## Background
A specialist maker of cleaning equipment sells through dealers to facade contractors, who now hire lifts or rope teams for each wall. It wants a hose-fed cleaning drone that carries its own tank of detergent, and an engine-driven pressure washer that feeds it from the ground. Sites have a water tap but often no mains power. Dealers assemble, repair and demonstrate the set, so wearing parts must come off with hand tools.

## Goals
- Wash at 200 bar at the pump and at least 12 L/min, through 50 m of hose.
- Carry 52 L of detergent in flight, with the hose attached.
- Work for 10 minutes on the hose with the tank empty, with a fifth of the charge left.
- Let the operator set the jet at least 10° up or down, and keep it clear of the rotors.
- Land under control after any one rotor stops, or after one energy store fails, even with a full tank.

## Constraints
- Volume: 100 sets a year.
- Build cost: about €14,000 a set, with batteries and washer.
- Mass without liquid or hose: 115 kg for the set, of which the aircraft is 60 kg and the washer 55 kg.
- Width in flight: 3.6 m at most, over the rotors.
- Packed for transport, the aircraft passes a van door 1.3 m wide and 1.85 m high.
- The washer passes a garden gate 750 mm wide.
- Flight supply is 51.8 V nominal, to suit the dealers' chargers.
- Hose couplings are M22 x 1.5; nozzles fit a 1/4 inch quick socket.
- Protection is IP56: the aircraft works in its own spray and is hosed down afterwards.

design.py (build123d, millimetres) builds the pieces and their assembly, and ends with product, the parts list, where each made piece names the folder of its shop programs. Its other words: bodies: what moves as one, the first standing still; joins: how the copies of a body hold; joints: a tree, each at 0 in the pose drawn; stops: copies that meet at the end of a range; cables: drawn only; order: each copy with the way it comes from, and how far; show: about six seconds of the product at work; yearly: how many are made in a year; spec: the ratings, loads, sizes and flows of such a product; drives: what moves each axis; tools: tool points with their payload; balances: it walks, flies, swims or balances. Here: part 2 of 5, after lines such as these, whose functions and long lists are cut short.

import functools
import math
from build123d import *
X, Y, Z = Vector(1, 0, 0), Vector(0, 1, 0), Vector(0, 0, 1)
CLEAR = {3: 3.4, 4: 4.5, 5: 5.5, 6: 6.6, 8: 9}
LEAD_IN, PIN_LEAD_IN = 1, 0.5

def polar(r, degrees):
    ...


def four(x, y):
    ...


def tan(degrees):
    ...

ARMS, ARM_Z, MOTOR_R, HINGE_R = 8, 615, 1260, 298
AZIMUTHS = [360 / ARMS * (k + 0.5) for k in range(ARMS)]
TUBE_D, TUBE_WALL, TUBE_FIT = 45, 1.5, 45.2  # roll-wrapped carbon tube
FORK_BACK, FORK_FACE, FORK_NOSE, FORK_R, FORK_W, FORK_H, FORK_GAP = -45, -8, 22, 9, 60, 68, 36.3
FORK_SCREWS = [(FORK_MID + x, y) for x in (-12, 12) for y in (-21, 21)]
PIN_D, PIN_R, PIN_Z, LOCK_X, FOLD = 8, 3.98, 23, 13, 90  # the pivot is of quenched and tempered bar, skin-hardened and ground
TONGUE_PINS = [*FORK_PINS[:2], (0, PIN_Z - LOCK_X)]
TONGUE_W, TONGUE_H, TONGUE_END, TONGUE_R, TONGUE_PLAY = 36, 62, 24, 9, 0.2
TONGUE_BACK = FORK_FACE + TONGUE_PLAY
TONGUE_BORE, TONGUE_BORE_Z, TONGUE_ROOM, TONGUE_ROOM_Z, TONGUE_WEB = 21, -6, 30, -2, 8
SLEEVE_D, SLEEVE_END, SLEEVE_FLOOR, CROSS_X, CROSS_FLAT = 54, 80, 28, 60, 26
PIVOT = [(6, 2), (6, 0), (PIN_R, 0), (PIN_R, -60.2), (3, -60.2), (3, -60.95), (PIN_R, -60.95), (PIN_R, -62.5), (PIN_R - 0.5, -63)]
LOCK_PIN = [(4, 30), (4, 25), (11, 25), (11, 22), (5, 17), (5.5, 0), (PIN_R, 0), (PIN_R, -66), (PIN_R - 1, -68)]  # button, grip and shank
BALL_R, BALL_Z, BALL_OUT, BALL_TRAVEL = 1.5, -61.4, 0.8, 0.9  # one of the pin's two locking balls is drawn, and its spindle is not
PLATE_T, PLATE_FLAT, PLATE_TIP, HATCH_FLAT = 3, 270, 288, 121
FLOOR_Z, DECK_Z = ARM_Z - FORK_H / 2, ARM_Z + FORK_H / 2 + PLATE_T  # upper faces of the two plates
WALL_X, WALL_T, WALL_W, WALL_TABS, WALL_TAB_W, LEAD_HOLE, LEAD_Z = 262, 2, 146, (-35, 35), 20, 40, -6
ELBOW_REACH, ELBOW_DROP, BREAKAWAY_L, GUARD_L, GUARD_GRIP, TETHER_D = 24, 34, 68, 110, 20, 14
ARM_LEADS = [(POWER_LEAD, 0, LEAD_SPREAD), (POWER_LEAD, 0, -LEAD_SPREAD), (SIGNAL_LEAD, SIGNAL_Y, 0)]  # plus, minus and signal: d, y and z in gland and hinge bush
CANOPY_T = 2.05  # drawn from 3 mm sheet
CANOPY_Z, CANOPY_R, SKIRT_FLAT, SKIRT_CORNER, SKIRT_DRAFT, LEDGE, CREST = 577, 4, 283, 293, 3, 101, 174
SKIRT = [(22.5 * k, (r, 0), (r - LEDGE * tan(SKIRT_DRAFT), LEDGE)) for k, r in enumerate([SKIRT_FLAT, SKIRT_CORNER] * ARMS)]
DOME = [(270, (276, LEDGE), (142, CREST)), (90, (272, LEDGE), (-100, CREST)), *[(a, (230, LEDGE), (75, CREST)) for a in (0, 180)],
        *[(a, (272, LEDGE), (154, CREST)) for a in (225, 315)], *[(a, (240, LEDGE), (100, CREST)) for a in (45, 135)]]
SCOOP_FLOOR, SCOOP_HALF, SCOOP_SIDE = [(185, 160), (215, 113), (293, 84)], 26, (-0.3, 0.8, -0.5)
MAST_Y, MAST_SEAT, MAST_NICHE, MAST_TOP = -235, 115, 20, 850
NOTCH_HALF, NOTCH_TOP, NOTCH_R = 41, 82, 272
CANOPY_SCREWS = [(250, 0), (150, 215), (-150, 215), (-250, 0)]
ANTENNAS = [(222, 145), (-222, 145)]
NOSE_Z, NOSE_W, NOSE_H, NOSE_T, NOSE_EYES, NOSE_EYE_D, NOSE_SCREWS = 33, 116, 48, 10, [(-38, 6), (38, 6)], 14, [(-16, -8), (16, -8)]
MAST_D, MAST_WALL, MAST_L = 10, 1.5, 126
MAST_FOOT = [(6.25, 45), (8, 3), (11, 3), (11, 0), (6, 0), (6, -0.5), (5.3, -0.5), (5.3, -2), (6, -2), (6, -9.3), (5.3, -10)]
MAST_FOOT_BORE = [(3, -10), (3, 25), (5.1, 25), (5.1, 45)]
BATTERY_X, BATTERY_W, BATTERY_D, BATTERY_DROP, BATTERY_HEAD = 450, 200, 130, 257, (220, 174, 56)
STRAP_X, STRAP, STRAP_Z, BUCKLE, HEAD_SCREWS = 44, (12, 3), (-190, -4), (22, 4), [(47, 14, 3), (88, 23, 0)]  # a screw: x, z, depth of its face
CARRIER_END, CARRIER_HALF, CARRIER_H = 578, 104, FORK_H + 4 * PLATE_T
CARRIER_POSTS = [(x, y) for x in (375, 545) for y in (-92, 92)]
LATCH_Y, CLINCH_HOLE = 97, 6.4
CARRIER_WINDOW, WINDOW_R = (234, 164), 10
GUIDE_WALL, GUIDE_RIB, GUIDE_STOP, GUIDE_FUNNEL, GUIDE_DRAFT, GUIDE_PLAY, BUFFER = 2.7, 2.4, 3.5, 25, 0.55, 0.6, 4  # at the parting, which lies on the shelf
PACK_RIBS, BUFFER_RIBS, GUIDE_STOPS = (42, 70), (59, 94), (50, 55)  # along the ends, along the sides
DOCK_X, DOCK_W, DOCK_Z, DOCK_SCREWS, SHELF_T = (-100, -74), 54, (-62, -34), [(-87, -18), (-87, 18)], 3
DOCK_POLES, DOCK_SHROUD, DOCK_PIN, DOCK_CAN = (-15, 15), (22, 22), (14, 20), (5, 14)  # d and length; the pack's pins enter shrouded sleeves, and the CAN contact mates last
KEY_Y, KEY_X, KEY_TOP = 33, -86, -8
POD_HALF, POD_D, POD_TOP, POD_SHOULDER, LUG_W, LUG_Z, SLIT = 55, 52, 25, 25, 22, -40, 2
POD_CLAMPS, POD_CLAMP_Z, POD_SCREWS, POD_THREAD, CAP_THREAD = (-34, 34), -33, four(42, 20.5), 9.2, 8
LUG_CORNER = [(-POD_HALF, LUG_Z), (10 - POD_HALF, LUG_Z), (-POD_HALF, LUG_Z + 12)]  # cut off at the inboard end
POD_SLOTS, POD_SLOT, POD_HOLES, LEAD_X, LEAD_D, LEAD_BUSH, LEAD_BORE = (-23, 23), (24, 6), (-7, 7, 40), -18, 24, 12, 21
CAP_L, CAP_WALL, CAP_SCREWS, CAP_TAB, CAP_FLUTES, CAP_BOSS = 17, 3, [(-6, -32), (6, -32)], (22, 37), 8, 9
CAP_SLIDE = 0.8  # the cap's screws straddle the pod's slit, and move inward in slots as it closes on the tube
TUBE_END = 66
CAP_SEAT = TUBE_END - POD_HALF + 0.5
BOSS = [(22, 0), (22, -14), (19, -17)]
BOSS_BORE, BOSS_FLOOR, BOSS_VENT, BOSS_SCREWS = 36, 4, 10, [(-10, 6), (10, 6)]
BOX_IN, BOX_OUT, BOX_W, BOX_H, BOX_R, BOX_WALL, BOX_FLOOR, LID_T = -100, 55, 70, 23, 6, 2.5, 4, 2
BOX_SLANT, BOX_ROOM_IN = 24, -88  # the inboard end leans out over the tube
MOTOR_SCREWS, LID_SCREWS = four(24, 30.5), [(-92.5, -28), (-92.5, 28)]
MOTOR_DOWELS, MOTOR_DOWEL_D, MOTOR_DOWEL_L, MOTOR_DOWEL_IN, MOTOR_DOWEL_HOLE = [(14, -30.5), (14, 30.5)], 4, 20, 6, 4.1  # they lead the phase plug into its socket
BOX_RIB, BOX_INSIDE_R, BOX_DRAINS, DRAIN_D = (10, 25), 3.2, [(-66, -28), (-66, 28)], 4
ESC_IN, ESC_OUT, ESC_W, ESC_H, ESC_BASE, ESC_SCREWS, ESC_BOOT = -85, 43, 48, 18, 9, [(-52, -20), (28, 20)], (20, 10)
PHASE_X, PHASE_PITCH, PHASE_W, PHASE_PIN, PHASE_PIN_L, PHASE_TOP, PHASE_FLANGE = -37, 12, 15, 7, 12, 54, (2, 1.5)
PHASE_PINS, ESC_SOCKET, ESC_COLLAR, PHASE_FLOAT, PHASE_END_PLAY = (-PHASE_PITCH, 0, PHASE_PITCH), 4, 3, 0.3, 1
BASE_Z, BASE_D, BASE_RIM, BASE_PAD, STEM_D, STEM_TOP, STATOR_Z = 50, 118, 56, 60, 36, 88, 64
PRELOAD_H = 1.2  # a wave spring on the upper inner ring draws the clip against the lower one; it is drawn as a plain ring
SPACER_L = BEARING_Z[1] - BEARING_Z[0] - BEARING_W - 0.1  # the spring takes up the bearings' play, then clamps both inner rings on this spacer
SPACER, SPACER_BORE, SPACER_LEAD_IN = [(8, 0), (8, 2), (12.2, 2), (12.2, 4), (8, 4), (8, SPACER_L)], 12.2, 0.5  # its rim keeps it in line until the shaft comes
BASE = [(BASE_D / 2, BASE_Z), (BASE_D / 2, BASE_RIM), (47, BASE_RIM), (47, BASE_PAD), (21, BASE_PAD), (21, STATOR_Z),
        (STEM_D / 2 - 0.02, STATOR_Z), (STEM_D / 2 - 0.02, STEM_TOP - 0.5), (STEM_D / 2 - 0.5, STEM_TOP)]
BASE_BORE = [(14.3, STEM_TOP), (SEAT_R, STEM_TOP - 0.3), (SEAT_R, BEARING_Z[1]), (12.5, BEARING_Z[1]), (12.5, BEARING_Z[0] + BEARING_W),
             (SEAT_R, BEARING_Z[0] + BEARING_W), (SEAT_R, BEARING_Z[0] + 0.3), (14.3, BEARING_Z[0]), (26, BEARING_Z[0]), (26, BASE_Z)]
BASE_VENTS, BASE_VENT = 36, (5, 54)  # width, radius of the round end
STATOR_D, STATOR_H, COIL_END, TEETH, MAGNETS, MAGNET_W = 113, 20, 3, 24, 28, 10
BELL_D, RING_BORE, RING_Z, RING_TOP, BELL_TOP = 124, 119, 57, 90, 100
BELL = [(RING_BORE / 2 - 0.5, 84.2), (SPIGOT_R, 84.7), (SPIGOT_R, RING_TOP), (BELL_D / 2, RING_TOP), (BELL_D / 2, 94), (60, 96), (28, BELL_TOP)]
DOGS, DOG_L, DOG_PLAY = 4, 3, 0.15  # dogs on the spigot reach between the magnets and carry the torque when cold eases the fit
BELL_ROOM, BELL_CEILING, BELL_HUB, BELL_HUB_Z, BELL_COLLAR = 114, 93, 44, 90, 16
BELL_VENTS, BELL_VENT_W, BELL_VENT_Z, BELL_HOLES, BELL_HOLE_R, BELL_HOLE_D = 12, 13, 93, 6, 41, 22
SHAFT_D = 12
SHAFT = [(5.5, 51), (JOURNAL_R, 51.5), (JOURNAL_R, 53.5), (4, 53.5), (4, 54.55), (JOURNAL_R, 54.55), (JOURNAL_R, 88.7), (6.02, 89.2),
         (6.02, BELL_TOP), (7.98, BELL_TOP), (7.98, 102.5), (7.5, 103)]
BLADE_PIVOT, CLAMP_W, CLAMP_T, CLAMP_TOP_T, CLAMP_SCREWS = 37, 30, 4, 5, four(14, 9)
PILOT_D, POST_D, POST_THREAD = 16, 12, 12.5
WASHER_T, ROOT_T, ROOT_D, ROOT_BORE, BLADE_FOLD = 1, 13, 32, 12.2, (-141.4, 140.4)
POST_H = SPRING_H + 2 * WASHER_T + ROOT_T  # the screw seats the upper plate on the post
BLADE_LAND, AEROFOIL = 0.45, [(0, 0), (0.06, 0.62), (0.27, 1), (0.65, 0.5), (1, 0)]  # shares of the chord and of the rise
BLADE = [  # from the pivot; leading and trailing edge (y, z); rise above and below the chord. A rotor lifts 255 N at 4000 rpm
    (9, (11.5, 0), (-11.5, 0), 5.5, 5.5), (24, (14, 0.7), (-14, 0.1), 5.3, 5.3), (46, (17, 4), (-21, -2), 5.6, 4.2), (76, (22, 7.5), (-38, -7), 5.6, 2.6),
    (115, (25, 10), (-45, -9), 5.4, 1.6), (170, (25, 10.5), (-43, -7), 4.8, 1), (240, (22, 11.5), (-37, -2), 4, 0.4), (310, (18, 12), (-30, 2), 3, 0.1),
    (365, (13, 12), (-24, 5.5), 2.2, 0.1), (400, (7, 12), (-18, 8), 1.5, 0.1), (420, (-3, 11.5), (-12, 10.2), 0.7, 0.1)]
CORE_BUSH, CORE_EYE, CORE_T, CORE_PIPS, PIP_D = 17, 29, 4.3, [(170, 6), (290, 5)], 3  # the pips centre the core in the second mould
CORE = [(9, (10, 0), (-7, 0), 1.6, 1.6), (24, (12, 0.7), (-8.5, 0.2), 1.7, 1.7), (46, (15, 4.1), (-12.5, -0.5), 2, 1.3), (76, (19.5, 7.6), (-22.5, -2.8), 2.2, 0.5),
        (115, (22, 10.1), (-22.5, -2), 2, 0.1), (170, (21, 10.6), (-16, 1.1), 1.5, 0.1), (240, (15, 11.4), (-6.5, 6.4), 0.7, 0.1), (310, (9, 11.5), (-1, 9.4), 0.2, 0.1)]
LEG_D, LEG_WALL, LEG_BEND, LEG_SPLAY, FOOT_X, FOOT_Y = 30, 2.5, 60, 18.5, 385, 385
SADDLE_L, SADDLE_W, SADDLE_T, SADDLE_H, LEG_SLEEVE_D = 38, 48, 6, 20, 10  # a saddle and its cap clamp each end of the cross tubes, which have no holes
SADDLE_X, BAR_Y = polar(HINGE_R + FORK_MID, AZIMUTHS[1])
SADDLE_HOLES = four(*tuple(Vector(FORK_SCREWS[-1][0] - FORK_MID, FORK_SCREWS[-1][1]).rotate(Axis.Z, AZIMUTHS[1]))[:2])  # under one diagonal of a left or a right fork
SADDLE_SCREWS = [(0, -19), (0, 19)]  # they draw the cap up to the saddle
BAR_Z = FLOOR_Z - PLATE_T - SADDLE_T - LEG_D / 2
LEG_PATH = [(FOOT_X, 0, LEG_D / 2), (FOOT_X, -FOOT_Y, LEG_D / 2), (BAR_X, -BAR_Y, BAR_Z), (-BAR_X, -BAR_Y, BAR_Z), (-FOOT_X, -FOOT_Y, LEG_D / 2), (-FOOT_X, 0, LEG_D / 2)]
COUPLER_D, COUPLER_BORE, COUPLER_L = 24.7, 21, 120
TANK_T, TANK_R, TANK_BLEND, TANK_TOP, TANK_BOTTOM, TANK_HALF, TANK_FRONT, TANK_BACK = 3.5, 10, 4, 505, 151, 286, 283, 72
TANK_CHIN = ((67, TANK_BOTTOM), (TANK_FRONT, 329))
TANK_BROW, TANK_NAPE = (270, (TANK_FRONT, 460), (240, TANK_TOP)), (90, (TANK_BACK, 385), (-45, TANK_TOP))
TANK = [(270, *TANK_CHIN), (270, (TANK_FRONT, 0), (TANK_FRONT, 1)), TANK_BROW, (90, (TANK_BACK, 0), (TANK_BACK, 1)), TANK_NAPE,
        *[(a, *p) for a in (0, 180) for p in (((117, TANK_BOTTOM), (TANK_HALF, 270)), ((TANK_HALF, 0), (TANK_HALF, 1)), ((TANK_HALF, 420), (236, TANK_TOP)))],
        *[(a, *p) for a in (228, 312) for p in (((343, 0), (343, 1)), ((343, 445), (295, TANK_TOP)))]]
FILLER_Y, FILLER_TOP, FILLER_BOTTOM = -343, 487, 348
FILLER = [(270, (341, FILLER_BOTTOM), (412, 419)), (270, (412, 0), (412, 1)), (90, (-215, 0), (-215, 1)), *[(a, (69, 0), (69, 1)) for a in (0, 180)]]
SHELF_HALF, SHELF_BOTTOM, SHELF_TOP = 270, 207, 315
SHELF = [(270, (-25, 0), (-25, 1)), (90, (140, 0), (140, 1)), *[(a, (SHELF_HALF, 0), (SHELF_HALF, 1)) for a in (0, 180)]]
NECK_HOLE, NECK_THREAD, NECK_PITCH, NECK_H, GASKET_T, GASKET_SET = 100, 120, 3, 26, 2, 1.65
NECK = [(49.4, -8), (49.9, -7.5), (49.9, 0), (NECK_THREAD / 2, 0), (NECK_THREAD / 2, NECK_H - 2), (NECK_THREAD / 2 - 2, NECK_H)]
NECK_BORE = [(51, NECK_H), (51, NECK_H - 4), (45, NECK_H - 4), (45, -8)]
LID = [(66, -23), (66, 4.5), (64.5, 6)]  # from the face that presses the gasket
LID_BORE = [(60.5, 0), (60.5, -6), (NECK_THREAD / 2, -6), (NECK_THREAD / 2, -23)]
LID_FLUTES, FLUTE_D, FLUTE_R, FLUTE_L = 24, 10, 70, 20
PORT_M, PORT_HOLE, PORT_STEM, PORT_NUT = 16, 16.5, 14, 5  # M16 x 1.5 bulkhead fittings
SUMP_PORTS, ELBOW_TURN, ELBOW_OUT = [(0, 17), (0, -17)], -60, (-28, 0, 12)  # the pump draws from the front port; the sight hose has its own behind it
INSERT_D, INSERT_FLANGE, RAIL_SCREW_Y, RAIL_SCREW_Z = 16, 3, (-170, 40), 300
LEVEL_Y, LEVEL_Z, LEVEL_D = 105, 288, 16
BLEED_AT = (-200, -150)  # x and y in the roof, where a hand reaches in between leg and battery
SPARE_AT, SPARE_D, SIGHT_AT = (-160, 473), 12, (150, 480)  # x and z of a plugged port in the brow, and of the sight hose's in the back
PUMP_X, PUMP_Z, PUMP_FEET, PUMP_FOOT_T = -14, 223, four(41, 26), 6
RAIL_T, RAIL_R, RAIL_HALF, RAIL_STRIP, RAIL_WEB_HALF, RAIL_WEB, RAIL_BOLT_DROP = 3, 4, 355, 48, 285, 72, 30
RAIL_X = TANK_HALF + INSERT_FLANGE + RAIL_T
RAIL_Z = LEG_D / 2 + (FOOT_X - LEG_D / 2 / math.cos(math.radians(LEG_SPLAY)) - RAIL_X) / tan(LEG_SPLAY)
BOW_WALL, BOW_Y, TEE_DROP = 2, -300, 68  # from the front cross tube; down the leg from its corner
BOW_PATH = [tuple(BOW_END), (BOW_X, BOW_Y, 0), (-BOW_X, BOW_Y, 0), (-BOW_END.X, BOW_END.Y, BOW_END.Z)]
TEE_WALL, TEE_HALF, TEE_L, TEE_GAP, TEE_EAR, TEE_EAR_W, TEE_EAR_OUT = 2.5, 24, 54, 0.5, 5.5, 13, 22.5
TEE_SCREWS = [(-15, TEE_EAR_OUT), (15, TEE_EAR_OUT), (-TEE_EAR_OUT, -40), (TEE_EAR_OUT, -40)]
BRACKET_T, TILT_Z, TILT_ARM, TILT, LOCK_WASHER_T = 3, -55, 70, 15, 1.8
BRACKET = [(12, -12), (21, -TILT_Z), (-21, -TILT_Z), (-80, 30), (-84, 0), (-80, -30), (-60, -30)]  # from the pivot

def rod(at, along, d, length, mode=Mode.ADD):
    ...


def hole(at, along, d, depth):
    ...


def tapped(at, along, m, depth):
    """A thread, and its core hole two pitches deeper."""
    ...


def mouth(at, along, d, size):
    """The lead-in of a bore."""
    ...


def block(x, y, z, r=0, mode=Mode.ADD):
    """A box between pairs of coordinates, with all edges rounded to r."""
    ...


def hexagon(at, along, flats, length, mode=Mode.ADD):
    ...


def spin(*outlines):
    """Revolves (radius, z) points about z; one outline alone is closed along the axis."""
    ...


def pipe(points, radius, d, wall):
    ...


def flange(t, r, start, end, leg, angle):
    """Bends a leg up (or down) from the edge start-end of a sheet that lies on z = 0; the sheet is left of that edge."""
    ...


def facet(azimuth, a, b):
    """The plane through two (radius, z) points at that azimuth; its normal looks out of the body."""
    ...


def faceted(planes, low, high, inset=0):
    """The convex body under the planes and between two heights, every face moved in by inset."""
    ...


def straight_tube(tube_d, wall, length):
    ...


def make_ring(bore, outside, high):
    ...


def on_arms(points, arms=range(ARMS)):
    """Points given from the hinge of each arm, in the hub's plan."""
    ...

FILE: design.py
def make_bend_guard():
    """A rubber sleeve, pushed onto the breakaway's tail."""
    with BuildPart() as part:
        spin([(14.5, GUARD_GRIP), (14.5, 0), (9, -GUARD_L)], [(TETHER_D / 2 + 0.2, -GUARD_L), (TETHER_D / 2 + 0.2, 0), (11.6, 0), (11.6, GUARD_GRIP)])  # stretched 3 % over the breakaway
    return part.part


# Canopy
NOSE_PLANE = Plane(origin=(0, -SKIRT_FLAT + NOSE_Z * tan(SKIRT_DRAFT), NOSE_Z), x_dir=X, z_dir=(0, -1, tan(SKIRT_DRAFT)))


@functools.cache
def canopy_body(inset):
    """The canopy's solid, moved in by inset; its skirt runs on below the rim."""
    walls = [facet(*f) for f in SKIRT]
    scoop = [facet(0, *SCOOP_FLOOR[:2]), facet(0, *SCOOP_FLOOR[1:]),
             *[Plane(origin=(SCOOP_FLOOR[2][0], s * SCOOP_HALF, SCOOP_FLOOR[2][1]), z_dir=(SCOOP_SIDE[0], s * SCOOP_SIDE[1], SCOOP_SIDE[2])) for s in (1, -1)]]
    niche = [facet(a, *[(polar(MAST_Y, a)[1] + MAST_NICHE + out, MAST_SEAT + 2 * out) for out in (0, 10)]) for a in range(0, 181, 30)]  # arched round the mast
    with BuildPart() as body:
        add(faceted(walls, -4 * CANOPY_R, LEDGE, CANOPY_R))
        add(faceted([facet(*f) for f in DOME] + walls, LEDGE / 2, CREST, CANOPY_R))
        with PolarLocations(0, ARMS, AZIMUTHS[0]):
            add(faceted(scoop, LEDGE / 2, 2 * CREST, -CANOPY_R), mode=Mode.SUBTRACT)
        add(faceted(niche, MAST_SEAT, 2 * CREST, -CANOPY_R), mode=Mode.SUBTRACT)
        offset(amount=CANOPY_R - inset)
    return body.part


def canopy_notches():
    """Openings in the skirt: one for each arm, and one for each battery carrier."""
    with BuildSketch() as sketch:
        with PolarLocations(NOTCH_R + 20, ARMS, AZIMUTHS[0]):
            Rectangle(40, 2 * NOTCH_HALF)
        with PolarLocations(NOTCH_R + 15, 2):
            Rectangle(40, 200)
    return sketch.sketch


def make_canopy():
    with BuildPart() as part:
        add(canopy_body(0))
        add(canopy_body(CANOPY_T), mode=Mode.SUBTRACT)
        split(bisect_by=Plane.XY)
        extrude(canopy_notches(), amount=NOTCH_TOP, mode=Mode.SUBTRACT)
        for points, d in ((CANOPY_SCREWS, CLEAR[4]), (ANTENNAS, CLEAR[6]), ([(0, MAST_Y)], 12.5)):
            for x, y in points:
                hole((x, y, MAST_SEAT + 1), -Z, d, 20)
        for points, d in ((NOSE_EYES, 6), (NOSE_SCREWS, CLEAR[3])):
            for x, y in points:
                hole(NOSE_PLANE.from_local_coords((x, y, 1)), -NOSE_PLANE.z_dir, d, 5)
    return part.part


def make_nose_panel():
    with BuildPart() as part:
        with BuildSketch():
            with Locations((0, -3)):
                RectangleRounded(NOSE_W + 6, NOSE_H + 10, 14)
        extrude(amount=2)
        with BuildSketch():
            RectangleRounded(NOSE_W, NOSE_H, 21)
        extrude(amount=NOSE_T)
        fillet(edges().group_by(Axis.Z)[-1], 3)
        with BuildSketch(Plane.XY.offset(NOSE_T)):  # the oval field between the eyes
            with Locations((0, NOSE_EYES[0][1])):
                SlotOverall(40, 20)
        extrude(amount=-1, mode=Mode.SUBTRACT)
        for x, y in NOSE_EYES:
            hole((x, y, 0), Z, NOSE_EYE_D + 0.3, NOSE_T)
        for x, y in NOSE_SCREWS:
            hole((x, y, 0), Z, 2.3, NOSE_T - 1.5)
    return part.part


def make_eye():
    with BuildPart() as part:
        spin([(NOSE_EYE_D / 2, 0), (NOSE_EYE_D / 2, NOSE_T), (4, NOSE_T), (2.5, NOSE_T + 1.5)])
    return part.part


def make_tapping_screw():
    with BuildPart() as part:
        spin([(1.45, -9.5), (1.45, 0), (2.8, 0), (2.8, 1.4), (1.6, 2.4)])
    return part.part


def make_mast_foot():
    with BuildPart() as part:
        spin(MAST_FOOT, MAST_FOOT_BORE)
    return part.part


def make_mast():
    return straight_tube(MAST_D, MAST_WALL, MAST_L)


def make_receiver():
    with BuildPart() as part:
        spin([(7, -18), (7, -11), (38, -11), (40, -9), (40, -4), (35, -1), (20, 0)])
        hole((0, 0, -18), Z, MAST_D + 0.2, 11)
        rod((-9, 0, -11), -Z, 5, 8)
    return part.part


def make_antenna():
    with BuildPart() as part:
        spin([(3, -7), (3, 0), (6, 0), (6, 4), (4.5, 6), (4.5, 40), (3.5, 44), (3.5, 63), (1.5, 67)])
    return part.part


# Batteries
DOCK_LEAD_Z = ARM_Z + LEAD_Z - DECK_Z - PLATE_T


def make_battery_carrier():
    edge, tip = -FORK_W / 2 - 1, PLATE_TIP - HINGE_R
    side = [(WALL_X - 4, 55), *on_arms([(FORK_BACK - 2, edge), (FORK_BACK - 2, FORK_W / 2), (tip, FORK_W / 2), (tip, edge)], [0]), (CARRIER_POSTS[0][0] - 20, CARRIER_HALF), (CARRIER_END, CARRIER_HALF)]
    with BuildPart() as part:
        with BuildSketch():
            Polygon(*[(x, -y) for x, y in side], *side[::-1], align=None)
            fillet(vertices(), 2)
            with Locations((BATTERY_X, 0)):
                RectangleRounded(*CARRIER_WINDOW, WINDOW_R, mode=Mode.SUBTRACT)
            with Locations((298, 0)):
                RectangleRounded(40, 110, 12, mode=Mode.SUBTRACT)
        extrude(amount=PLATE_T)
        for points, d in ((on_arms(FORK_SCREWS, (0, 7)), CLEAR[5]), (CARRIER_POSTS, CLEAR[4]), ([(BATTERY_X, s * LATCH_Y) for s in (1, -1)], CLINCH_HOLE)):
            with Locations(*points):
                Hole(d / 2)
    return part.part


def guide_draft(z):
    """How far a face has drawn back from the parting; z = 0 is the top of the upper carrier."""
    return abs(z - DOCK_Z[0]) * tan(GUIDE_DRAFT)


def guide_body(inside):
    with BuildPart() as body:
        for z in (0, DOCK_Z[0], -CARRIER_H):
            by = GUIDE_WALL - guide_draft(z) if inside else guide_draft(z)
            with BuildSketch(Plane.XY.offset(z)):
                RectangleRounded(CARRIER_WINDOW[0] - 2 * by, CARRIER_WINDOW[1] - 2 * by, WINDOW_R - by)
        loft(ruled=True)
    return body.part


def guide_rib(side, along, *levels):
    """A rib on one of the four walls, counted from +x; a level is a height and the rib's edge there, from the pack's middle."""
    root = CARRIER_WINDOW[side % 2] / 2 - GUIDE_WALL / 2
    sections = []
    for z, edge in levels:
        with BuildSketch(Plane.XY.offset(z).rotated((0, 0, 90 * side))) as section:
            with Locations(((root + edge) / 2, along)):
                Rectangle(abs(root - edge), GUIDE_RIB - 2 * guide_draft(z))
        sections.append(section.sketch)
    loft(sections, ruled=True)


def make_battery_guide():
    shelf, top, foot = DOCK_Z[0], -PLATE_T - 0.1, PLATE_T - CARRIER_H
    with BuildPart() as part:
        add(guide_body(False))
        add(guide_body(True), mode=Mode.SUBTRACT)
        for side in range(4):
            window, pack = CARRIER_WINDOW[side % 2] / 2, (BATTERY_W, BATTERY_D)[side % 2] / 2 + GUIDE_PLAY
            flare = window - GUIDE_WALL - 0.3
            for s in (1, -1):
                for along, edge in ((PACK_RIBS, pack), (BUFFER_RIBS, pack + BUFFER + 0.4)):
                    guide_rib(side, s * along[side % 2], (0, flare), (-GUIDE_FUNNEL, edge + guide_draft(-GUIDE_FUNNEL)), (shelf, edge), (-CARRIER_H, flare))
                guide_rib(side, s * GUIDE_STOPS[side % 2], *[(z, window + GUIDE_STOP - guide_draft(z)) for z in (top, shelf, foot)])  # caught between the carriers
        for y in (KEY_Y, -KEY_Y):
            guide_rib(2, y, *[(z, guide_draft(z) - KEY_X) for z in (KEY_TOP, shelf)])
        inboard = GUIDE_WALL / 2 - CARRIER_WINDOW[0] / 2
        block((inboard, DOCK_X[1]), (-KEY_Y - GUIDE_RIB / 2, KEY_Y + GUIDE_RIB / 2), (shelf - SHELF_T, shelf))
        hole((inboard - GUIDE_WALL, 0, DOCK_LEAD_Z + 4), X, LEAD_HOLE, 2 * GUIDE_WALL)
        for x, y in DOCK_SCREWS:
            hole((x, y, shelf), -Z, CLEAR[5], SHELF_T)
    return part.part


def make_battery():
    w, d, mid, (head_w, head_d, head_h) = BATTERY_W / 2, BATTERY_D / 2, sum(DOCK_X) / 2, BATTERY_HEAD
    with BuildPart() as part:
        block((-w, w), (-d, d), (-BATTERY_DROP, 10), 3)
        with BuildSketch():
            Rectangle(head_w, head_d)
            chamfer(vertices(), 14)
        extrude(amount=head_h)
        chamfer(edges().group_by(Axis.Z)[-1], 4)
        block((-70, 70), (-45, -12), (head_h - 26, head_h), mode=Mode.SUBTRACT)  # finger wells beside the handle
        block((-70, 70), (12, 45), (head_h - 26, head_h), mode=Mode.SUBTRACT)
        for x, y in four(w + BUFFER - 10, d + BUFFER - 10):  # corner buffers
            block((x - 10, x + 10), (y - 10, y + 10), (-BATTERY_DROP - 6, -BATTERY_DROP + 18), 3)
        for s in (1, -1):
            block((-12, 12), sorted((s * (head_d / 2 - 2), s * (LATCH_Y + 9))), (0, 5))
            hole((0, s * LATCH_Y, 0), Z, CLEAR[5], 5)
            block((-72, 72), sorted((s * (head_d / 2 - 3), s * head_d)), (8, head_h - 6), mode=Mode.SUBTRACT)
            for x in (-STRAP_X, STRAP_X):  # straps, and their buckles
                block((x - STRAP[0] / 2, x + STRAP[0] / 2), sorted((s * (d - 3), s * (d + STRAP[1]))), STRAP_Z, 1.5)
                block((x - BUCKLE[0] / 2, x + BUCKLE[0] / 2), sorted((s * (d - 3), s * (d + BUCKLE[1]))), (STRAP_Z[0] - BUCKLE[0], STRAP_Z[0] + 2), 2)
            for x, z, sunk in HEAD_SCREWS:
                for side in (1, -1):
                    rod((side * x, s * (head_d / 2 - sunk), z), s * Y, 5.5, 1.5)
        block((-w, DOCK_X[1] + 3), (-KEY_Y - 3.5, KEY_Y + 3.5), (-BATTERY_DROP, DOCK_Z[1]), mode=Mode.SUBTRACT)  # a channel runs up the inboard face to the socket
        hole((mid, 0, DOCK_Z[1]), Z, DOCK_CAN[0] + 0.2, DOCK_CAN[1] + 1)
        for y in DOCK_POLES:
            hole((mid, y, DOCK_Z[1]), Z, DOCK_SHROUD[0] + 0.2, DOCK_SHROUD[1] + 1)
            rod((mid, y, DOCK_Z[1] + DOCK_SHROUD[1] + 1), -Z, *DOCK_PIN)
        for y in (KEY_Y, -KEY_Y):
            block((-w, KEY_X + 2), (y - 3.5, y + 3.5), (DOCK_Z[1], KEY_TOP + 2), mode=Mode.SUBTRACT)
    return part.part


def make_battery_plug():
    mid, top = sum(DOCK_X) / 2, DOCK_Z[1] + DOCK_SHROUD[1]
    with BuildPart() as part:
        block(DOCK_X, (-DOCK_W / 2, DOCK_W / 2), DOCK_Z)
        rod((mid, 0, DOCK_Z[1]), Z, *DOCK_CAN)
        for y in DOCK_POLES:
            rod((mid, y, DOCK_Z[1]), Z, *DOCK_SHROUD)
        chamfer(edges().group_by(Axis.Z)[-1], 2)
        for y in DOCK_POLES:
            hole((mid, y, top), -Z, DOCK_PIN[0] + 0.1, DOCK_PIN[1])
            mouth((mid, y, top), -Z, DOCK_PIN[0] + 0.1, LEAD_IN)
        for x, y in DOCK_SCREWS:
            hole((x, y, DOCK_Z[0]), Z, 4, 9)
    return part.part


def make_thumb_screw():
    with BuildPart() as part:
        spin([(2.5, -10), (2.5, 0), (5, 0), (5, 7.5), (9, 7.5), (9, 11.5)])
    return part.part


# Arm
def make_arm_socket():
    w = TONGUE_W / 2
    with BuildPart() as part:
        block((TONGUE_BACK, TONGUE_END), (-w, w), (-TONGUE_H / 2, TONGUE_H / 2))
        fillet(edges().filter_by(Axis.Y).group_by(Axis.X)[0].sort_by(Axis.Z)[-1], TONGUE_R)
        with BuildSketch():  # the tongue's lead-in
            for s in (1, -1):
                Polygon(*[(TONGUE_BACK, s * w), (TONGUE_BACK, s * (w - LEAD_IN)), (TONGUE_BACK + LEAD_IN, s * w)][::s], align=None)
        extrude(amount=TONGUE_H, both=True, mode=Mode.SUBTRACT)
        rod((TONGUE_END, 0, 0), X, SLEEVE_D, SLEEVE_END - TONGUE_END)
        hole((SLEEVE_END, 0, 0), -X, TUBE_FIT, SLEEVE_END - SLEEVE_FLOOR)
        mouth((SLEEVE_END, 0, 0), -X, TUBE_FIT, LEAD_IN)
        hole((TONGUE_WEB, 0, TONGUE_ROOM_Z), X, TONGUE_ROOM, SLEEVE_FLOOR - TONGUE_WEB)
        hole((TONGUE_BACK, 0, TONGUE_BORE_Z), X, TONGUE_BORE, TONGUE_WEB - TONGUE_BACK)
        for x, z in TONGUE_PINS:
            hole((x, w, z), -Y, PIN_D, TONGUE_W)
            for s in (1, -1):
                mouth((x, s * w, z), -s * Y, PIN_D, PIN_LEAD_IN)
        hole((CROSS_X, SLEEVE_D / 2, 0), -Y, CLEAR[5], SLEEVE_D)
        for s in (1, -1):
            hole((CROSS_X, s * CROSS_FLAT, 0), s * Y, 12, 2)
    return part.part


def make_hinge_bush():
    """Slit to each of its three holes. Pushed into the tongue round the leads, it grips them, so that a fold pulls on the bight alone."""
    r, web = TONGUE_BORE / 2, TONGUE_WEB - TONGUE_BACK
    with BuildPart() as part:
        spin([(r + 1.5, -1.5), (r + 1.5, 0), (r, 0), (r, web), (r + 0.5, web), (r - 1, web + 3)])
        for d, x, y in ARM_LEADS:
            hole((x, y, -1.5), Z, d, web + 4.5)
    return part.part


def make_pivot_pin():
    with BuildPart() as part:
        spin(PIVOT)
    return part.part


BALL_AT = Vector(PIN_R + BALL_OUT - BALL_R, 0, BALL_Z)


def make_lock_pin():
    with BuildPart() as part:
        spin(LOCK_PIN)
        with Locations(BALL_AT, BALL_AT - BALL_TRAVEL * X):
            Sphere(BALL_R + 0.02, rotation=(0, 90, 0), mode=Mode.SUBTRACT)
        hole(BALL_AT, -X, 2 * BALL_R + 0.04, BALL_TRAVEL)
    return part.part


def make_lock_ball():
    with BuildPart() as part:
        Sphere(BALL_R)
    return part.part


TUBE_START = HINGE_R + SLEEVE_FLOOR
TUBE_L = MOTOR_R + TUBE_END - TUBE_START


def make_arm_tube():
    with BuildPart() as part:
        add(straight_tube(TUBE_D, TUBE_WALL, TUBE_L))
        chamfer(edges().filter_by(GeomType.CIRCLE).group_by(SortBy.RADIUS)[-1], PIN_LEAD_IN)
        hole((CROSS_X - SLEEVE_FLOOR, TUBE_D / 2, 0), -Y, CLEAR[5], TUBE_D)
        hole((MOTOR_R + LEAD_X - TUBE_START, 0, 0), Z, LEAD_D, TUBE_D)
    return part.part


def pod_section():
    with BuildSketch(Plane.YZ) as sketch:
        Circle(POD_D / 2)
        with Locations((0, POD_TOP / 2)):
            Rectangle(2 * POD_SHOULDER, POD_TOP)
        with Locations((0, LUG_Z / 2)):
            RectangleRounded(LUG_W, -LUG_Z, 2)
        with Locations((0, POD_TOP + 5)):
            Rectangle(POD_D, 10, mode=Mode.SUBTRACT)
        Circle(TUBE_FIT / 2, mode=Mode.SUBTRACT)
    return sketch.sketch


def make_motor_pod():
    with BuildPart() as part:
        extrude(pod_section(), amount=POD_HALF, both=True)
        mouth((-POD_HALF, 0, 0), X, TUBE_FIT, LEAD_IN)
        block((-POD_HALF, POD_HALF), (-SLIT / 2, SLIT / 2), (LUG_Z, 0), mode=Mode.SUBTRACT)
        hole((LEAD_X, 0, 0), Z, LEAD_D, POD_TOP)
        for x, y in POD_SCREWS:
            tapped((x, y, POD_TOP), -Z, 4, POD_THREAD)
        for x in POD_CLAMPS:
            hole((x, 0, POD_CLAMP_Z), -Y, CLEAR[5], LUG_W)
            hole((x, 0, POD_CLAMP_Z), Y, 5, LUG_W)
        with BuildSketch(Plane.XZ):
            with Locations(*[(x, 0) for x in POD_SLOTS]):
                SlotOverall(*POD_SLOT, rotation=90)
            with Locations(*[(x, 0) for x in POD_HOLES]):
                Circle(2)
            Polygon(*LUG_CORNER, align=None)
        extrude(amount=POD_D, both=True, mode=Mode.SUBTRACT)
        for y, z in CAP_SCREWS:
            tapped((POD_HALF, y, z), -X, 3, CAP_THREAD)
        for x, y in BOSS_SCREWS:
            tapped((x, y, LUG_Z), Z, 4, POD_THREAD)
    return part.part


LEAD_SLEEVE = [(LEAD_D / 2 - 0.5, 0), (LEAD_D / 2 - 0.04, 0.5), (LEAD_D / 2 - 0.04, LEAD_BUSH - 0.5), (LEAD_D / 2 - 0.5, LEAD_BUSH)]
LEAD_SLEEVE_BORE = [(LEAD_BORE / 2 + 0.5, LEAD_BUSH), (LEAD_BORE / 2, LEAD_BUSH - 0.5), (LEAD_BORE / 2, 0.5), (LEAD_BORE / 2 + 0.5, 0)]


def make_lead_bush():
    """A hollow dowel: it levels the pod on the tube, pilots the box, and takes the controller's boot."""
    with BuildPart() as part:
        spin(LEAD_SLEEVE, LEAD_SLEEVE_BORE)
    return part.part


def end_cap_body():
    """Along z; the tab points to -y."""
    with BuildPart() as body:
        spin([(POD_D / 2, 0), (POD_D / 2 - 0.3, CAP_SEAT), (POD_D / 2 - 3, CAP_L - 2.5), (15, CAP_L), (CAP_BOSS + 0.5, CAP_L), (CAP_BOSS, CAP_L + 0.5)])
        with Locations((0, 0, CAP_WALL)), PolarLocations(POD_D / 2 + 11.1, CAP_FLUTES, 180 / CAP_FLUTES):
            Cone(12, 12.5, CAP_L, align=(Align.CENTER, Align.CENTER, Align.MIN), mode=Mode.SUBTRACT)
        with BuildSketch():
            with Locations((0, -CAP_TAB[1] + 6.5)):
                RectangleRounded(CAP_TAB[0], 13, 3)
        extrude(amount=CAP_WALL)
    return body.part


def end_cap_room():
    with BuildPart() as room:
        spin([(TUBE_D / 2 + 0.45, 0), (TUBE_D / 2 + 0.2, CAP_SEAT), (14.6, CAP_L - CAP_WALL)])
        fillet(edges().filter_by(GeomType.CIRCLE).sort_by(Axis.Z)[1:], 1.5)
    return room.part


def end_cap_slots():
    with BuildPart() as slots:
        with BuildSketch():
            with Locations(*[(x - math.copysign(CAP_SLIDE / 2, x), y) for x, y in CAP_SCREWS]):
                SlotCenterToCenter(CAP_SLIDE, CLEAR[3])
        extrude(amount=CAP_WALL)
    return slots.part


def make_end_cap():
    with BuildPart() as part:
        add(end_cap_body())
        add(end_cap_room(), mode=Mode.SUBTRACT)
        add(end_cap_slots(), mode=Mode.SUBTRACT)
    return part.part


def make_nozzle_boss():
    with BuildPart() as part:
        spin(BOSS)
        hole((0, 0, -BOSS_FLOOR), -Z, BOSS_BORE, 20)
        hole((0, 0, 0), -Z, BOSS_VENT, BOSS_FLOOR)
        for x, y in BOSS_SCREWS:
            hole((x, y, 0), -Z, CLEAR[4], BOSS_FLOOR)
    return part.part


def box_outline():
    with BuildSketch() as sketch:
        with Locations(((BOX_IN + BOX_OUT) / 2, 0)):
            RectangleRounded(BOX_OUT - BOX_IN, BOX_W, BOX_R)
    return sketch.sketch


def phase_outline(by=0):
    """The phase plug's oval, grown by so much all round."""
    with BuildSketch() as sketch:
        with Locations((PHASE_X, 0)):
            SlotCenterToCenter(2 * PHASE_PITCH, PHASE_W + 2 * by, rotation=90)
    return sketch.sketch


BOX_END = Plane(origin=(BOX_IN, 0, BOX_H), z_dir=(-1, 0, -tan(BOX_SLANT)))

def make_controller_box():
    with BuildPart() as part:
        extrude(box_outline(), amount=BOX_H)
        split(bisect_by=BOX_END, keep=Keep.BOTTOM)
        with BuildSketch(Plane.XY.offset(BOX_FLOOR)):
            with Locations((BOX_ROOM_IN, 0)):
                Rectangle(BOX_OUT - BOX_WALL - BOX_ROOM_IN, BOX_W - 2 * BOX_WALL, align=(Align.MIN, Align.CENTER))
            with Locations(*[(x, math.copysign(BOX_RIB[1] + 5, y)) for x, y in MOTOR_SCREWS + MOTOR_DOWELS]):
                Rectangle(BOX_RIB[0], 10, mode=Mode.SUBTRACT)
            fillet(vertices(), BOX_INSIDE_R)
        extrude(amount=BOX_H, mode=Mode.SUBTRACT)
        hole((LEAD_X, 0, 0), Z, LEAD_D, BOX_FLOOR)
        for x, y in BOX_DRAINS:
            hole((x, y, 0), Z, DRAIN_D, BOX_FLOOR)
        for x, y in MOTOR_DOWELS:
            hole((x, y, BOX_H), -Z, MOTOR_DOWEL_D, MOTOR_DOWEL_IN + 1.5)
        for x, y in MOTOR_SCREWS:
            hole((x, y, 0), Z, CLEAR[4], BOX_H)
        for x, y in LID_SCREWS:
            tapped((x, y, BOX_H), -Z, 3, CAP_THREAD)
        for x, y in ESC_SCREWS:
            hole((x, y, 0), Z, 3, BOX_FLOOR)
        with Locations(*[(x, y, BOX_FLOOR) for x, y in POD_SCREWS]):
            CounterSinkHole(CLEAR[4] / 2, 4.5, BOX_FLOOR, 90)
    return part.part


def make_box_lid():
    with BuildPart() as part:
        extrude(box_outline(), amount=LID_T)
        extrude(phase_outline(PHASE_FLANGE[0] + 0.5), amount=LID_T, mode=Mode.SUBTRACT)
        for points, d in ((MOTOR_SCREWS, CLEAR[4]), (MOTOR_DOWELS, MOTOR_DOWEL_D + 0.3), (LID_SCREWS, CLEAR[3])):
            with Locations(*points):
                Hole(d / 2)
    return part.part


def make_speed_controller():
    """Its supply and signal leads are potted in, and leave by a moulded boot; the phases' sealed socket looks up."""
    floor = ESC_H - ESC_SOCKET
    with BuildPart() as part:
        block((ESC_IN, ESC_OUT), (-ESC_W / 2, ESC_W / 2), (0, ESC_BASE))
        for y in (-15, 0, 15):  # link capacitors
            rod((ESC_IN + 2, y, ESC_BASE), X, 12, 25)
        with Locations((2, 0, ESC_BASE + 1)), GridLocations(16, 14, 3, 3):
            Box(11, 10, 2)
        extrude(phase_outline(ESC_COLLAR), amount=ESC_H)
        extrude(Pos(0, 0, floor) * phase_outline(PHASE_FLOAT), amount=ESC_SOCKET, mode=Mode.SUBTRACT)
        chamfer(faces().sort_by(Axis.Z)[-1].inner_wires()[0].edges(), LEAD_IN)
        for y in PHASE_PINS:
            hole((PHASE_X, y, floor), -Z, PHASE_PIN + 0.1, PHASE_PIN_L)
            mouth((PHASE_X, y, floor), -Z, PHASE_PIN + 0.1, PIN_LEAD_IN)
        rod((LEAD_X, 0, 0), -Z, *ESC_BOOT)
        chamfer(edges().group_by(Axis.Z)[0], LEAD_IN)
        for x, y in ESC_SCREWS:
            hole((x, y, 0), Z, CLEAR[3], ESC_BASE)
    return part.part


def make_phase_bush():
    """Three-pole plug in the motor's base; the winding's tails are soldered to it, and it mates as the motor is set down and bolted."""
    face = POD_TOP + BOX_FLOOR + ESC_H - ESC_SOCKET + PHASE_END_PLAY
    with BuildPart() as part:
        extrude(Pos(0, 0, face) * phase_outline(-0.1), amount=PHASE_TOP - face)
        extrude(Pos(0, 0, BASE_Z) * phase_outline(PHASE_FLANGE[0]), amount=-PHASE_FLANGE[1])
        for y in PHASE_PINS:
            rod((PHASE_X, y, face), -Z, PHASE_PIN, PHASE_PIN_L)
        chamfer(edges().group_by(Axis.Z)[0], PIN_LEAD_IN)
    return part.part


# Motor
BASE_HOLES, BASE_HOLE_D = [polar(-PHASE_X, a) for a in (0, 90, 270)], 18


def make_motor_base():
    with BuildPart() as part:
        spin(BASE, BASE_BORE)
        with BuildSketch(Plane.XY.offset(BASE_Z)):
            with PolarLocations(BASE_VENT[1] + 5, BASE_VENTS):
                SlotCenterToCenter(10, BASE_VENT[0])
            with Locations(*BASE_HOLES):
                Circle(BASE_HOLE_D / 2)
            add(phase_outline())
            with Locations(*MOTOR_SCREWS):
                Circle(2)
            with Locations(*MOTOR_DOWELS):
                Circle(MOTOR_DOWEL_HOLE / 2)
        extrude(amount=BASE_PAD - BASE_Z, mode=Mode.SUBTRACT)
        for x, y in MOTOR_DOWELS:
            mouth((x, y, BASE_Z), Z, MOTOR_DOWEL_HOLE, PIN_LEAD_IN)
    return part.part


def make_stator():
    with BuildPart() as part:
        with BuildSketch():
            Circle(STATOR_D / 2)
            with PolarLocations(STATOR_D / 2 - 8, TEETH, 180 / TEETH):
                Rectangle(20, 1.6, mode=Mode.SUBTRACT)
            Circle(STEM_D / 2, mode=Mode.SUBTRACT)
            with PolarLocations(28, 6):
                Circle(6, mode=Mode.SUBTRACT)
        extrude(amount=STATOR_H)
        with Locations((0, 0, STATOR_H / 2)), PolarLocations(46, TEETH):  # coils
            Box(15, 7.6, STATOR_H + 2 * COIL_END)
    return part.part


def make_magnet_ring():
    with BuildPart() as part:
        add(make_ring(RING_BORE, BELL_D, RING_TOP - RING_Z))
        with Locations((0, 0, STATOR_Z + STATOR_H / 2 - RING_Z)), PolarLocations(STATOR_D / 2 + 2.1, MAGNETS):
            Box(3, MAGNET_W, STATOR_H)
    return part.part


BELL_HOLE_AT = [polar(BELL_HOLE_R, 360 / BELL_HOLES * (k + 0.5)) for k in range(BELL_HOLES)]


def make_rotor_cap():
    (rim, low), flank = BELL[0], 180 / MAGNETS
    with BuildPart() as part:
        spin(BELL)
        hole((0, 0, low), Z, BELL_ROOM, BELL_CEILING - low)
        rod((0, 0, BELL_CEILING), -Z, BELL_HUB, BELL_CEILING - BELL_HUB_Z)
        rod((0, 0, BELL_CEILING), -Z, BELL_COLLAR, BELL_CEILING - STEM_TOP - PRELOAD_H)
        with BuildSketch(Plane.XY.offset(low)):
            with PolarLocations(BELL_ROOM / 2 + 2, BELL_VENTS):
                Rectangle(12, BELL_VENT_W)
        extrude(amount=BELL_VENT_Z - low, mode=Mode.SUBTRACT)
        for points, d in ((BELL_HOLE_AT, BELL_HOLE_D), (CLAMP_SCREWS, 4), ([(0, 0)], SHAFT_D)):
            for x, y in points:
                hole((x, y, low), Z, d, BELL_TOP - low)
        with BuildSketch(Plane.XY.offset(low)):  # dogs, their flanks parallel to the magnets' sides
            with PolarLocations((MAGNET_W / 2 + DOG_PLAY) / math.sin(math.radians(flank)), DOGS, 180 / DOGS):
                Polygon((0, 0), polar(rim, -flank), polar(rim, flank), align=None)
            Circle(rim, mode=Mode.INTERSECT)
            Circle(BELL_ROOM / 2, mode=Mode.SUBTRACT)
        extrude(amount=-DOG_L)
        chamfer(edges().group_by(Axis.Z)[0], PIN_LEAD_IN)
    return part.part


def make_bearing_spacer():
    with BuildPart() as part:
        spin(SPACER)
        hole((0, 0, 0), Z, SPACER_BORE, SPACER_L)
        mouth((0, 0, SPACER_L), -Z, SPACER_BORE, SPACER_LEAD_IN)
    return part.part


def make_motor_shaft():
    with BuildPart() as part:
        spin(SHAFT)
    return part.part


# Propeller
def make_blade_clamp():
    with BuildPart() as part:
        with BuildSketch():
            SlotCenterToCenter(2 * BLADE_PIVOT, CLAMP_W)
            Circle(PILOT_D / 2, mode=Mode.SUBTRACT)
            with Locations(*CLAMP_SCREWS):
                Circle(CLEAR[4] / 2, mode=Mode.SUBTRACT)
        extrude(amount=CLAMP_T)
        for x in (BLADE_PIVOT, -BLADE_PIVOT):
            rod((x, 0, CLAMP_T), Z, POST_D, POST_H)
        chamfer(edges().group_by(Axis.Z)[-1], PIN_LEAD_IN)
        for x in (BLADE_PIVOT, -BLADE_PIVOT):
            tapped((x, 0, CLAMP_T + POST_H), -Z, 6, POST_THREAD)
    return part.part


def make_clamp_plate():
    with BuildPart() as part:
        with BuildSketch():
            SlotCenterToCenter(2 * BLADE_PIVOT, CLAMP_W)
            SlotOverall(44, 14, mode=Mode.SUBTRACT)
        extrude(amount=CLAMP_TOP_T)
        with Locations(*[(x, 0, CLAMP_TOP_T) for x in (BLADE_PIVOT, -BLADE_PIVOT)]):
            CounterSinkHole(CLEAR[6] / 2, 6.75, CLAMP_TOP_T, 90)
    return part.part


def aerofoil(x, lead, trail, above, below, hand):
    """The blade's section at x, with a small upright land at each edge."""
    a, b = Vector(x, hand * lead[0], lead[1]), Vector(x, hand * trail[0], trail[1])
    side = lambda rise, way: [a + (b - a) * s + Z * way * (BLADE_LAND + rise * f) for s, f in AEROFOIL]
    top, bottom = side(above, 1), side(below, -1)
    steps = [0, 0.12, 0.36, 0.7, 1]
    return Face(Wire([Edge.make_spline(top, parameters=steps), Edge.make_line(top[-1], bottom[-1]),
                      Edge.make_spline(bottom[::-1], parameters=[1 - s for s in steps[::-1]]), Edge.make_line(bottom[0], top[0])]))


@functools.cache
def blade_body(hand):
    """The whole blade, after both shots."""
    h, r = ROOT_T / 2, ROOT_D / 2
    with BuildPart() as body:
        loft([aerofoil(*row, hand) for row in BLADE])
        spin([(r - 0.15, -h), (r, 0), (r - 0.15, h)])
    return body.part


def core_body(hand):
    """Bush and pips run out through the blade's faces."""
    h, bush, eye = ROOT_T / 2 + 1, CORE_BUSH / 2, CORE_EYE / 2
    with BuildPart() as body:
        loft([aerofoil(*row, hand) for row in CORE], ruled=True)
        spin([(bush - 0.1, -h), (bush, -CORE_T / 2), (eye - 0.1, -CORE_T / 2), (eye, 0), (eye - 0.1, CORE_T / 2), (bush, CORE_T / 2), (bush - 0.1, h)])
        for x, y in CORE_PIPS:
            rod((x, hand * y, 0), Z, PIP_D, 20)
    return body.part


def blade_core(hand):
    h, b = ROOT_T / 2, ROOT_BORE / 2
    with BuildPart() as bore:
        spin([(b + 0.1, -h), (b, 0), (b + 0.1, h)])
    with BuildPart() as part:
        add(core_body(hand))
        add(blade_body(hand), mode=Mode.INTERSECT)
        add(bore.part, mode=Mode.SUBTRACT)
    return part.part


def blade(hand):
    with BuildPart() as part:
        add(blade_body(hand))
        add(core_body(hand), mode=Mode.SUBTRACT)
    return part.part


def make_ccw_core():
    return blade_core(1)


def make_cw_core():
    return blade_core(-1)


def make_ccw_blade():
    return blade(1)


def make_cw_blade():
    return blade(-1)


# Landing gear
RAIL_PLANE = Plane(origin=(RAIL_X, 0, RAIL_Z), x_dir=Y, z_dir=(1, 0, tan(LEG_SPLAY))).offset(-RAIL_T)
RAIL_BOLT_Z = RAIL_PLANE.from_local_coords((0, -RAIL_BOLT_DROP, RAIL_T + LEG_D / 2)).Z
RAIL_BOLT_Y = FOOT_Y + (BAR_Y - FOOT_Y) * (RAIL_BOLT_Z - LEG_D / 2) / (BAR_Z - LEG_D / 2)
HALF_TURNS = [Rot(0, 0, 0), Rot(0, 0, 180)]
RAIL_BOLTS = [turn * RAIL_PLANE.location * Pos(y, -RAIL_BOLT_DROP, 0) for turn in HALF_TURNS for y in (-RAIL_BOLT_Y, RAIL_BOLT_Y)]


def make_landing_frame():
    with BuildPart() as part:
        pipe(LEG_PATH, LEG_BEND, LEG_D, LEG_WALL)
        for place in (RAIL_BOLTS[0], RAIL_BOLTS[3]):
            hole(place.position, Plane(place).z_dir, LEG_SLEEVE_D + 0.1, 2 * LEG_D)
    return part.part


def make_skid_coupler():
    with BuildPart() as part:
        r, end = COUPLER_D / 2, COUPLER_L / 2
        spin([(r - 0.5, -end), (r, 0.5 - end), (r, end - 0.5), (r - 0.5, end)], [(COUPLER_BORE / 2, end), (COUPLER_BORE / 2, -end)])
    return part.part


def saddle_section():
    with BuildSketch(Plane.YZ) as sketch:
        with Locations((0, SADDLE_H / 2)):
            Rectangle(SADDLE_W, SADDLE_H)
        with Locations((0, SADDLE_T + LEG_D / 2)):
            Circle(LEG_D / 2, mode=Mode.SUBTRACT)
    return sketch.sketch


def saddle_half(screw_hole):
    with BuildPart() as part:
        extrude(saddle_section(), amount=SADDLE_L / 2, both=True)
        with Locations(*SADDLE_HOLES):
            Hole(CLEAR[5] / 2)
        with Locations(*SADDLE_SCREWS):
            Hole(screw_hole / 2)
    return part.part


def make_saddle():
    return saddle_half(5)


def make_saddle_cap():
    return saddle_half(CLEAR[5])


RAIL_EDGE = -RAIL_R * tan(LEG_SPLAY / 2)
RAIL_FLANGE = (RAIL_T, RAIL_R, (RAIL_WEB_HALF, RAIL_EDGE), (-RAIL_WEB_HALF, RAIL_EDGE), RAIL_WEB, LEG_SPLAY)


def make_tank_rail():
    across = RAIL_PLANE.to_local_coords(X) - RAIL_PLANE.to_local_coords(Vector())
    with BuildPart() as part:
        block((-RAIL_HALF, RAIL_HALF), (-RAIL_STRIP, RAIL_EDGE), (0, RAIL_T))
        fillet(edges().filter_by(Axis.Z), 8)
        flange(*RAIL_FLANGE)
        for s in (1, -1):
            hole((s * RAIL_BOLT_Y, -RAIL_BOLT_DROP, 0), Z, CLEAR[6], RAIL_T)
            for y, z, d in (*[(y, RAIL_SCREW_Z, CLEAR[6]) for y in RAIL_SCREW_Y], *[(y, LEVEL_Z, 34) for y in (LEVEL_Y, 230)]):
                hole(RAIL_PLANE.to_local_coords(Vector(TANK_HALF, s * y, z)), across, d, 10)
    return part.part


# Tank
CHIN = facet(270, *TANK_CHIN)
PUMP_PLANE = Plane(origin=(PUMP_X, -TANK_CHIN[0][0] - (PUMP_Z - TANK_BOTTOM) * abs(CHIN.z_dir.Z / CHIN.z_dir.Y), PUMP_Z), x_dir=X, z_dir=CHIN.z_dir)
RAIL_INSERTS = [Plane(origin=(s * TANK_HALF, y, RAIL_SCREW_Z), z_dir=s * X).location for s in (1, -1) for y in RAIL_SCREW_Y]
PUMP_INSERTS = [PUMP_PLANE.location * Pos(x, y) for x, y in PUMP_FEET]
NECKS = [Pos(0, FILLER_Y, FILLER_TOP), Pos(0, 0, TANK_BOTTOM) * Rot(180, 0, 0)]
LEVEL = Plane(origin=(-SHELF_HALF, LEVEL_Y, LEVEL_Z), z_dir=-X).location


def on_facet(azimuth, a, b, x, z):
    """A place on a front or back facet."""
    r = a[0] + (b[0] - a[0]) * (z - a[1]) / (b[1] - a[1])
    return Plane(origin=(x, polar(r, azimuth)[1], z), x_dir=X, z_dir=facet(azimuth, a, b).z_dir).location


SPARE, SIGHT = on_facet(*TANK_BROW, *SPARE_AT), on_facet(*TANK_NAPE, *SIGHT_AT)
BLEED = Pos(*BLEED_AT, TANK_TOP)
TANK_PORTS = [(RAIL_INSERTS + PUMP_INSERTS, INSERT_D), ([LEVEL, SIGHT, BLEED], LEVEL_D), ([SPARE], SPARE_D)]


@functools.cache
def tank_body(inset):
    main, *bulges = [offset(faceted([facet(*f) for f in facets], low, high, TANK_R), TANK_R - inset, mode=Mode.PRIVATE)
                     for facets, low, high in ((TANK, TANK_BOTTOM, TANK_TOP), (FILLER, FILLER_BOTTOM, FILLER_TOP), (SHELF, SHELF_BOTTOM, SHELF_TOP))]
    with BuildPart() as body:
        add(main)
        for bulge in bulges:
            add(bulge)
            fillet(edges(Select.NEW), TANK_BLEND + inset)
    return body.part


def make_tank():
    with BuildPart() as part:
        add(tank_body(0))
        add(tank_body(TANK_T), mode=Mode.SUBTRACT)
        for places, d in ((NECKS, NECK_HOLE), *TANK_PORTS):
            for place in places:
                hole(place.position, -Plane(place).z_dir, d, 2 * TANK_T)
    return part.part


def make_tank_neck():
    with BuildPart() as part:
        spin(NECK, NECK_BORE)
    return part.part


def neck_lid(ports):
    with BuildPart() as part:
        spin([*LID_BORE, *LID])
        with Locations(*ports):
            Hole(PORT_HOLE / 2)
    return part.part


def make_filler_cap():
    with BuildPart() as part:
        add(neck_lid([(0, 0)]))
        with Locations((0, 0, LID[-1][1] - FLUTE_L / 2)), PolarLocations(FLUTE_R, LID_FLUTES):
            Cylinder(FLUTE_D / 2, FLUTE_L, mode=Mode.SUBTRACT)
    return part.part


def make_breather():
    with BuildPart() as part:
        rod((0, 0, 0), -Z, PORT_M, PORT_STEM)
        hexagon((0, 0, 0), Z, 22, 3)
        hole((0, 0, 3), -Z, 3, 3 + PORT_STEM)
    return part.part


def make_sump_collar():
    return neck_lid(SUMP_PORTS)


def make_neck_gasket():
    with BuildPart() as part:
        add(make_ring(2 * NECK_BORE[0][0], NECK_THREAD - 3, GASKET_T))
    return part.part


def make_strainer():
    with BuildPart() as part:
        spin([(38, -70), (44, 0), (50.5, 0), (50.5, 5.5)], [(49, 5.5), (49, 1.5), (43, 1.5), (37.2, -69), (0, -69), (0, -70)])
        with PolarLocations(22, 8):
            Hole(5)
    return part.part


def make_sump_elbow():
    with BuildPart() as part:
        rod((0, 0, -PORT_STEM), Z, PORT_M, PORT_STEM + 19)
        hexagon((0, 0, 0), Z, 22, 5)
        rod(ELBOW_OUT, X, 11, -ELBOW_OUT[0])
        hole((0, 0, -PORT_STEM), Z, 8, PORT_STEM + 16)
        hole(ELBOW_OUT, X, 7, -ELBOW_OUT[0])
    return part.part


def make_sight_elbow():
    with BuildPart() as part:
        rod((0, 0, -10), Z, 12, 29)
        rod((0, 0, 12), Y, 11, 24)
        hole((0, 0, -10), Z, 8, 26)
        hole((0, 0, 12), Y, 7, 24)
    return part.part


def make_bleed_valve():
    """Its stem ends flush with the seal, so that little air stays under the roof; a spring shuts it when the button is let go."""
    with BuildPart() as part:
        rod((0, 0, 2), -Z, 12, TANK_T + 4)
        hexagon((0, 0, 2), Z, 19, 10)
        rod((0, 0, 12), Z, 12, 8)
        hole((0, 0, -TANK_T - 2), Z, 6, 14)
        hole((-12, 0, 7), X, 4, 24)
    return part.part


def make_port_plug():
    r = SPARE_D / 2 + 0.02
    with BuildPart() as part:
        spin([(r - 1, -7), (r, -5), (r, 0), (r + 2, 0), (r + 1, 2.5)])
    return part.part


def make_tank_insert():
    with BuildPart() as part:
        spin([(INSERT_D / 2, -18), (INSERT_D / 2, 0), (15, 0), (15, INSERT_FLANGE)])
        hole((0, 0, INSERT_FLANGE), -Z, 6, 16)
    return part.part


PUMP_AXIS, PUMP_PORT = 34, (42, 70)


def make_tank_pump():
    """y runs up the tank's chin."""
    with BuildPart() as part:
        rod((0, -36, PUMP_AXIS), Y, 52, 76)
        fillet(edges().group_by(Axis.Y)[0], 6)
        block((-31, 31), (36, 60), (PUMP_AXIS - 29, PUMP_AXIS + 29), 8)
        block((-24, 24), (52, 82), (PUMP_AXIS - 22, PUMP_AXIS + 22), 8)
        rod((0, 82, PUMP_AXIS), Y, 26, 10)
        rod((-PUMP_PORT[0], PUMP_PORT[1], PUMP_AXIS), X, 15, 2 * PUMP_PORT[0])
        block((-18, 18), (-32, 32), (0, 12))
        with BuildSketch():
            with Locations(*[(0, y) for x, y in PUMP_FEET[::2]]):
                SlotCenterToCenter(2 * PUMP_FEET[0][0], 20)
            with Locations(*PUMP_FEET):
                Circle(CLEAR[6] / 2, mode=Mode.SUBTRACT)
        extrude(amount=PUMP_FOOT_T)
        for x, z in four(23, 21):
            rod((x, 58, PUMP_AXIS + z), Y, 7, 5)
    return part.part


def make_level_switch():
    with BuildPart() as part:
        rod((0, 0, 2), -Z, 12, 47)
        hexagon((0, 0, 2), Z, 19, 6)
    return part.part


# Lance
def make_lance_bow():
    with BuildPart() as part:
        pipe(BOW_PATH, LEG_BEND, LEG_D, BOW_WALL)
    return part.part


def make_bow_clamp():
    """One half of a split tee; the leg lies along x."""
    outside = LEG_D + 2 * TEE_WALL
    with BuildPart() as part:
        rod((-TEE_HALF, 0, 0), X, outside, 2 * TEE_HALF)
        rod((0, -6, 0), -Y, outside - 0.4, TEE_L - 6)
        with BuildSketch():
            for x, y in TEE_SCREWS:
                SlotCenterPoint((x, y / 2) if y > 0 else (x / 2, y), (x, y), TEE_EAR_W)
            with Locations(*TEE_SCREWS):
                Circle(CLEAR[5] / 2, mode=Mode.SUBTRACT)
        extrude(amount=TEE_EAR)
        hole((-outside, 0, 0), X, LEG_D, 2 * outside)
        hole((0, -LEG_D / 2 - 0.5, 0), -Y, LEG_D, TEE_L)
        split(bisect_by=Plane.XY.offset(TEE_GAP))
    return part.part


def make_lance_bracket():
    slot_end = TILT - math.degrees((CLEAR[6] - 6) / 2 / TILT_ARM)
    with BuildPart() as part:
        with BuildSketch():
            Polygon(*BRACKET, align=None)
            fillet(vertices(), 3)
            with Locations((0, -TILT_Z)):
                Circle(LEG_D / 2 + 0.1, mode=Mode.SUBTRACT)
            Circle(3.1, mode=Mode.SUBTRACT)
            SlotArc(Edge.make_circle(TILT_ARM, start_angle=180 - slot_end, end_angle=180 + slot_end), CLEAR[6], mode=Mode.SUBTRACT)
        extrude(amount=BRACKET_T)
    return part.part
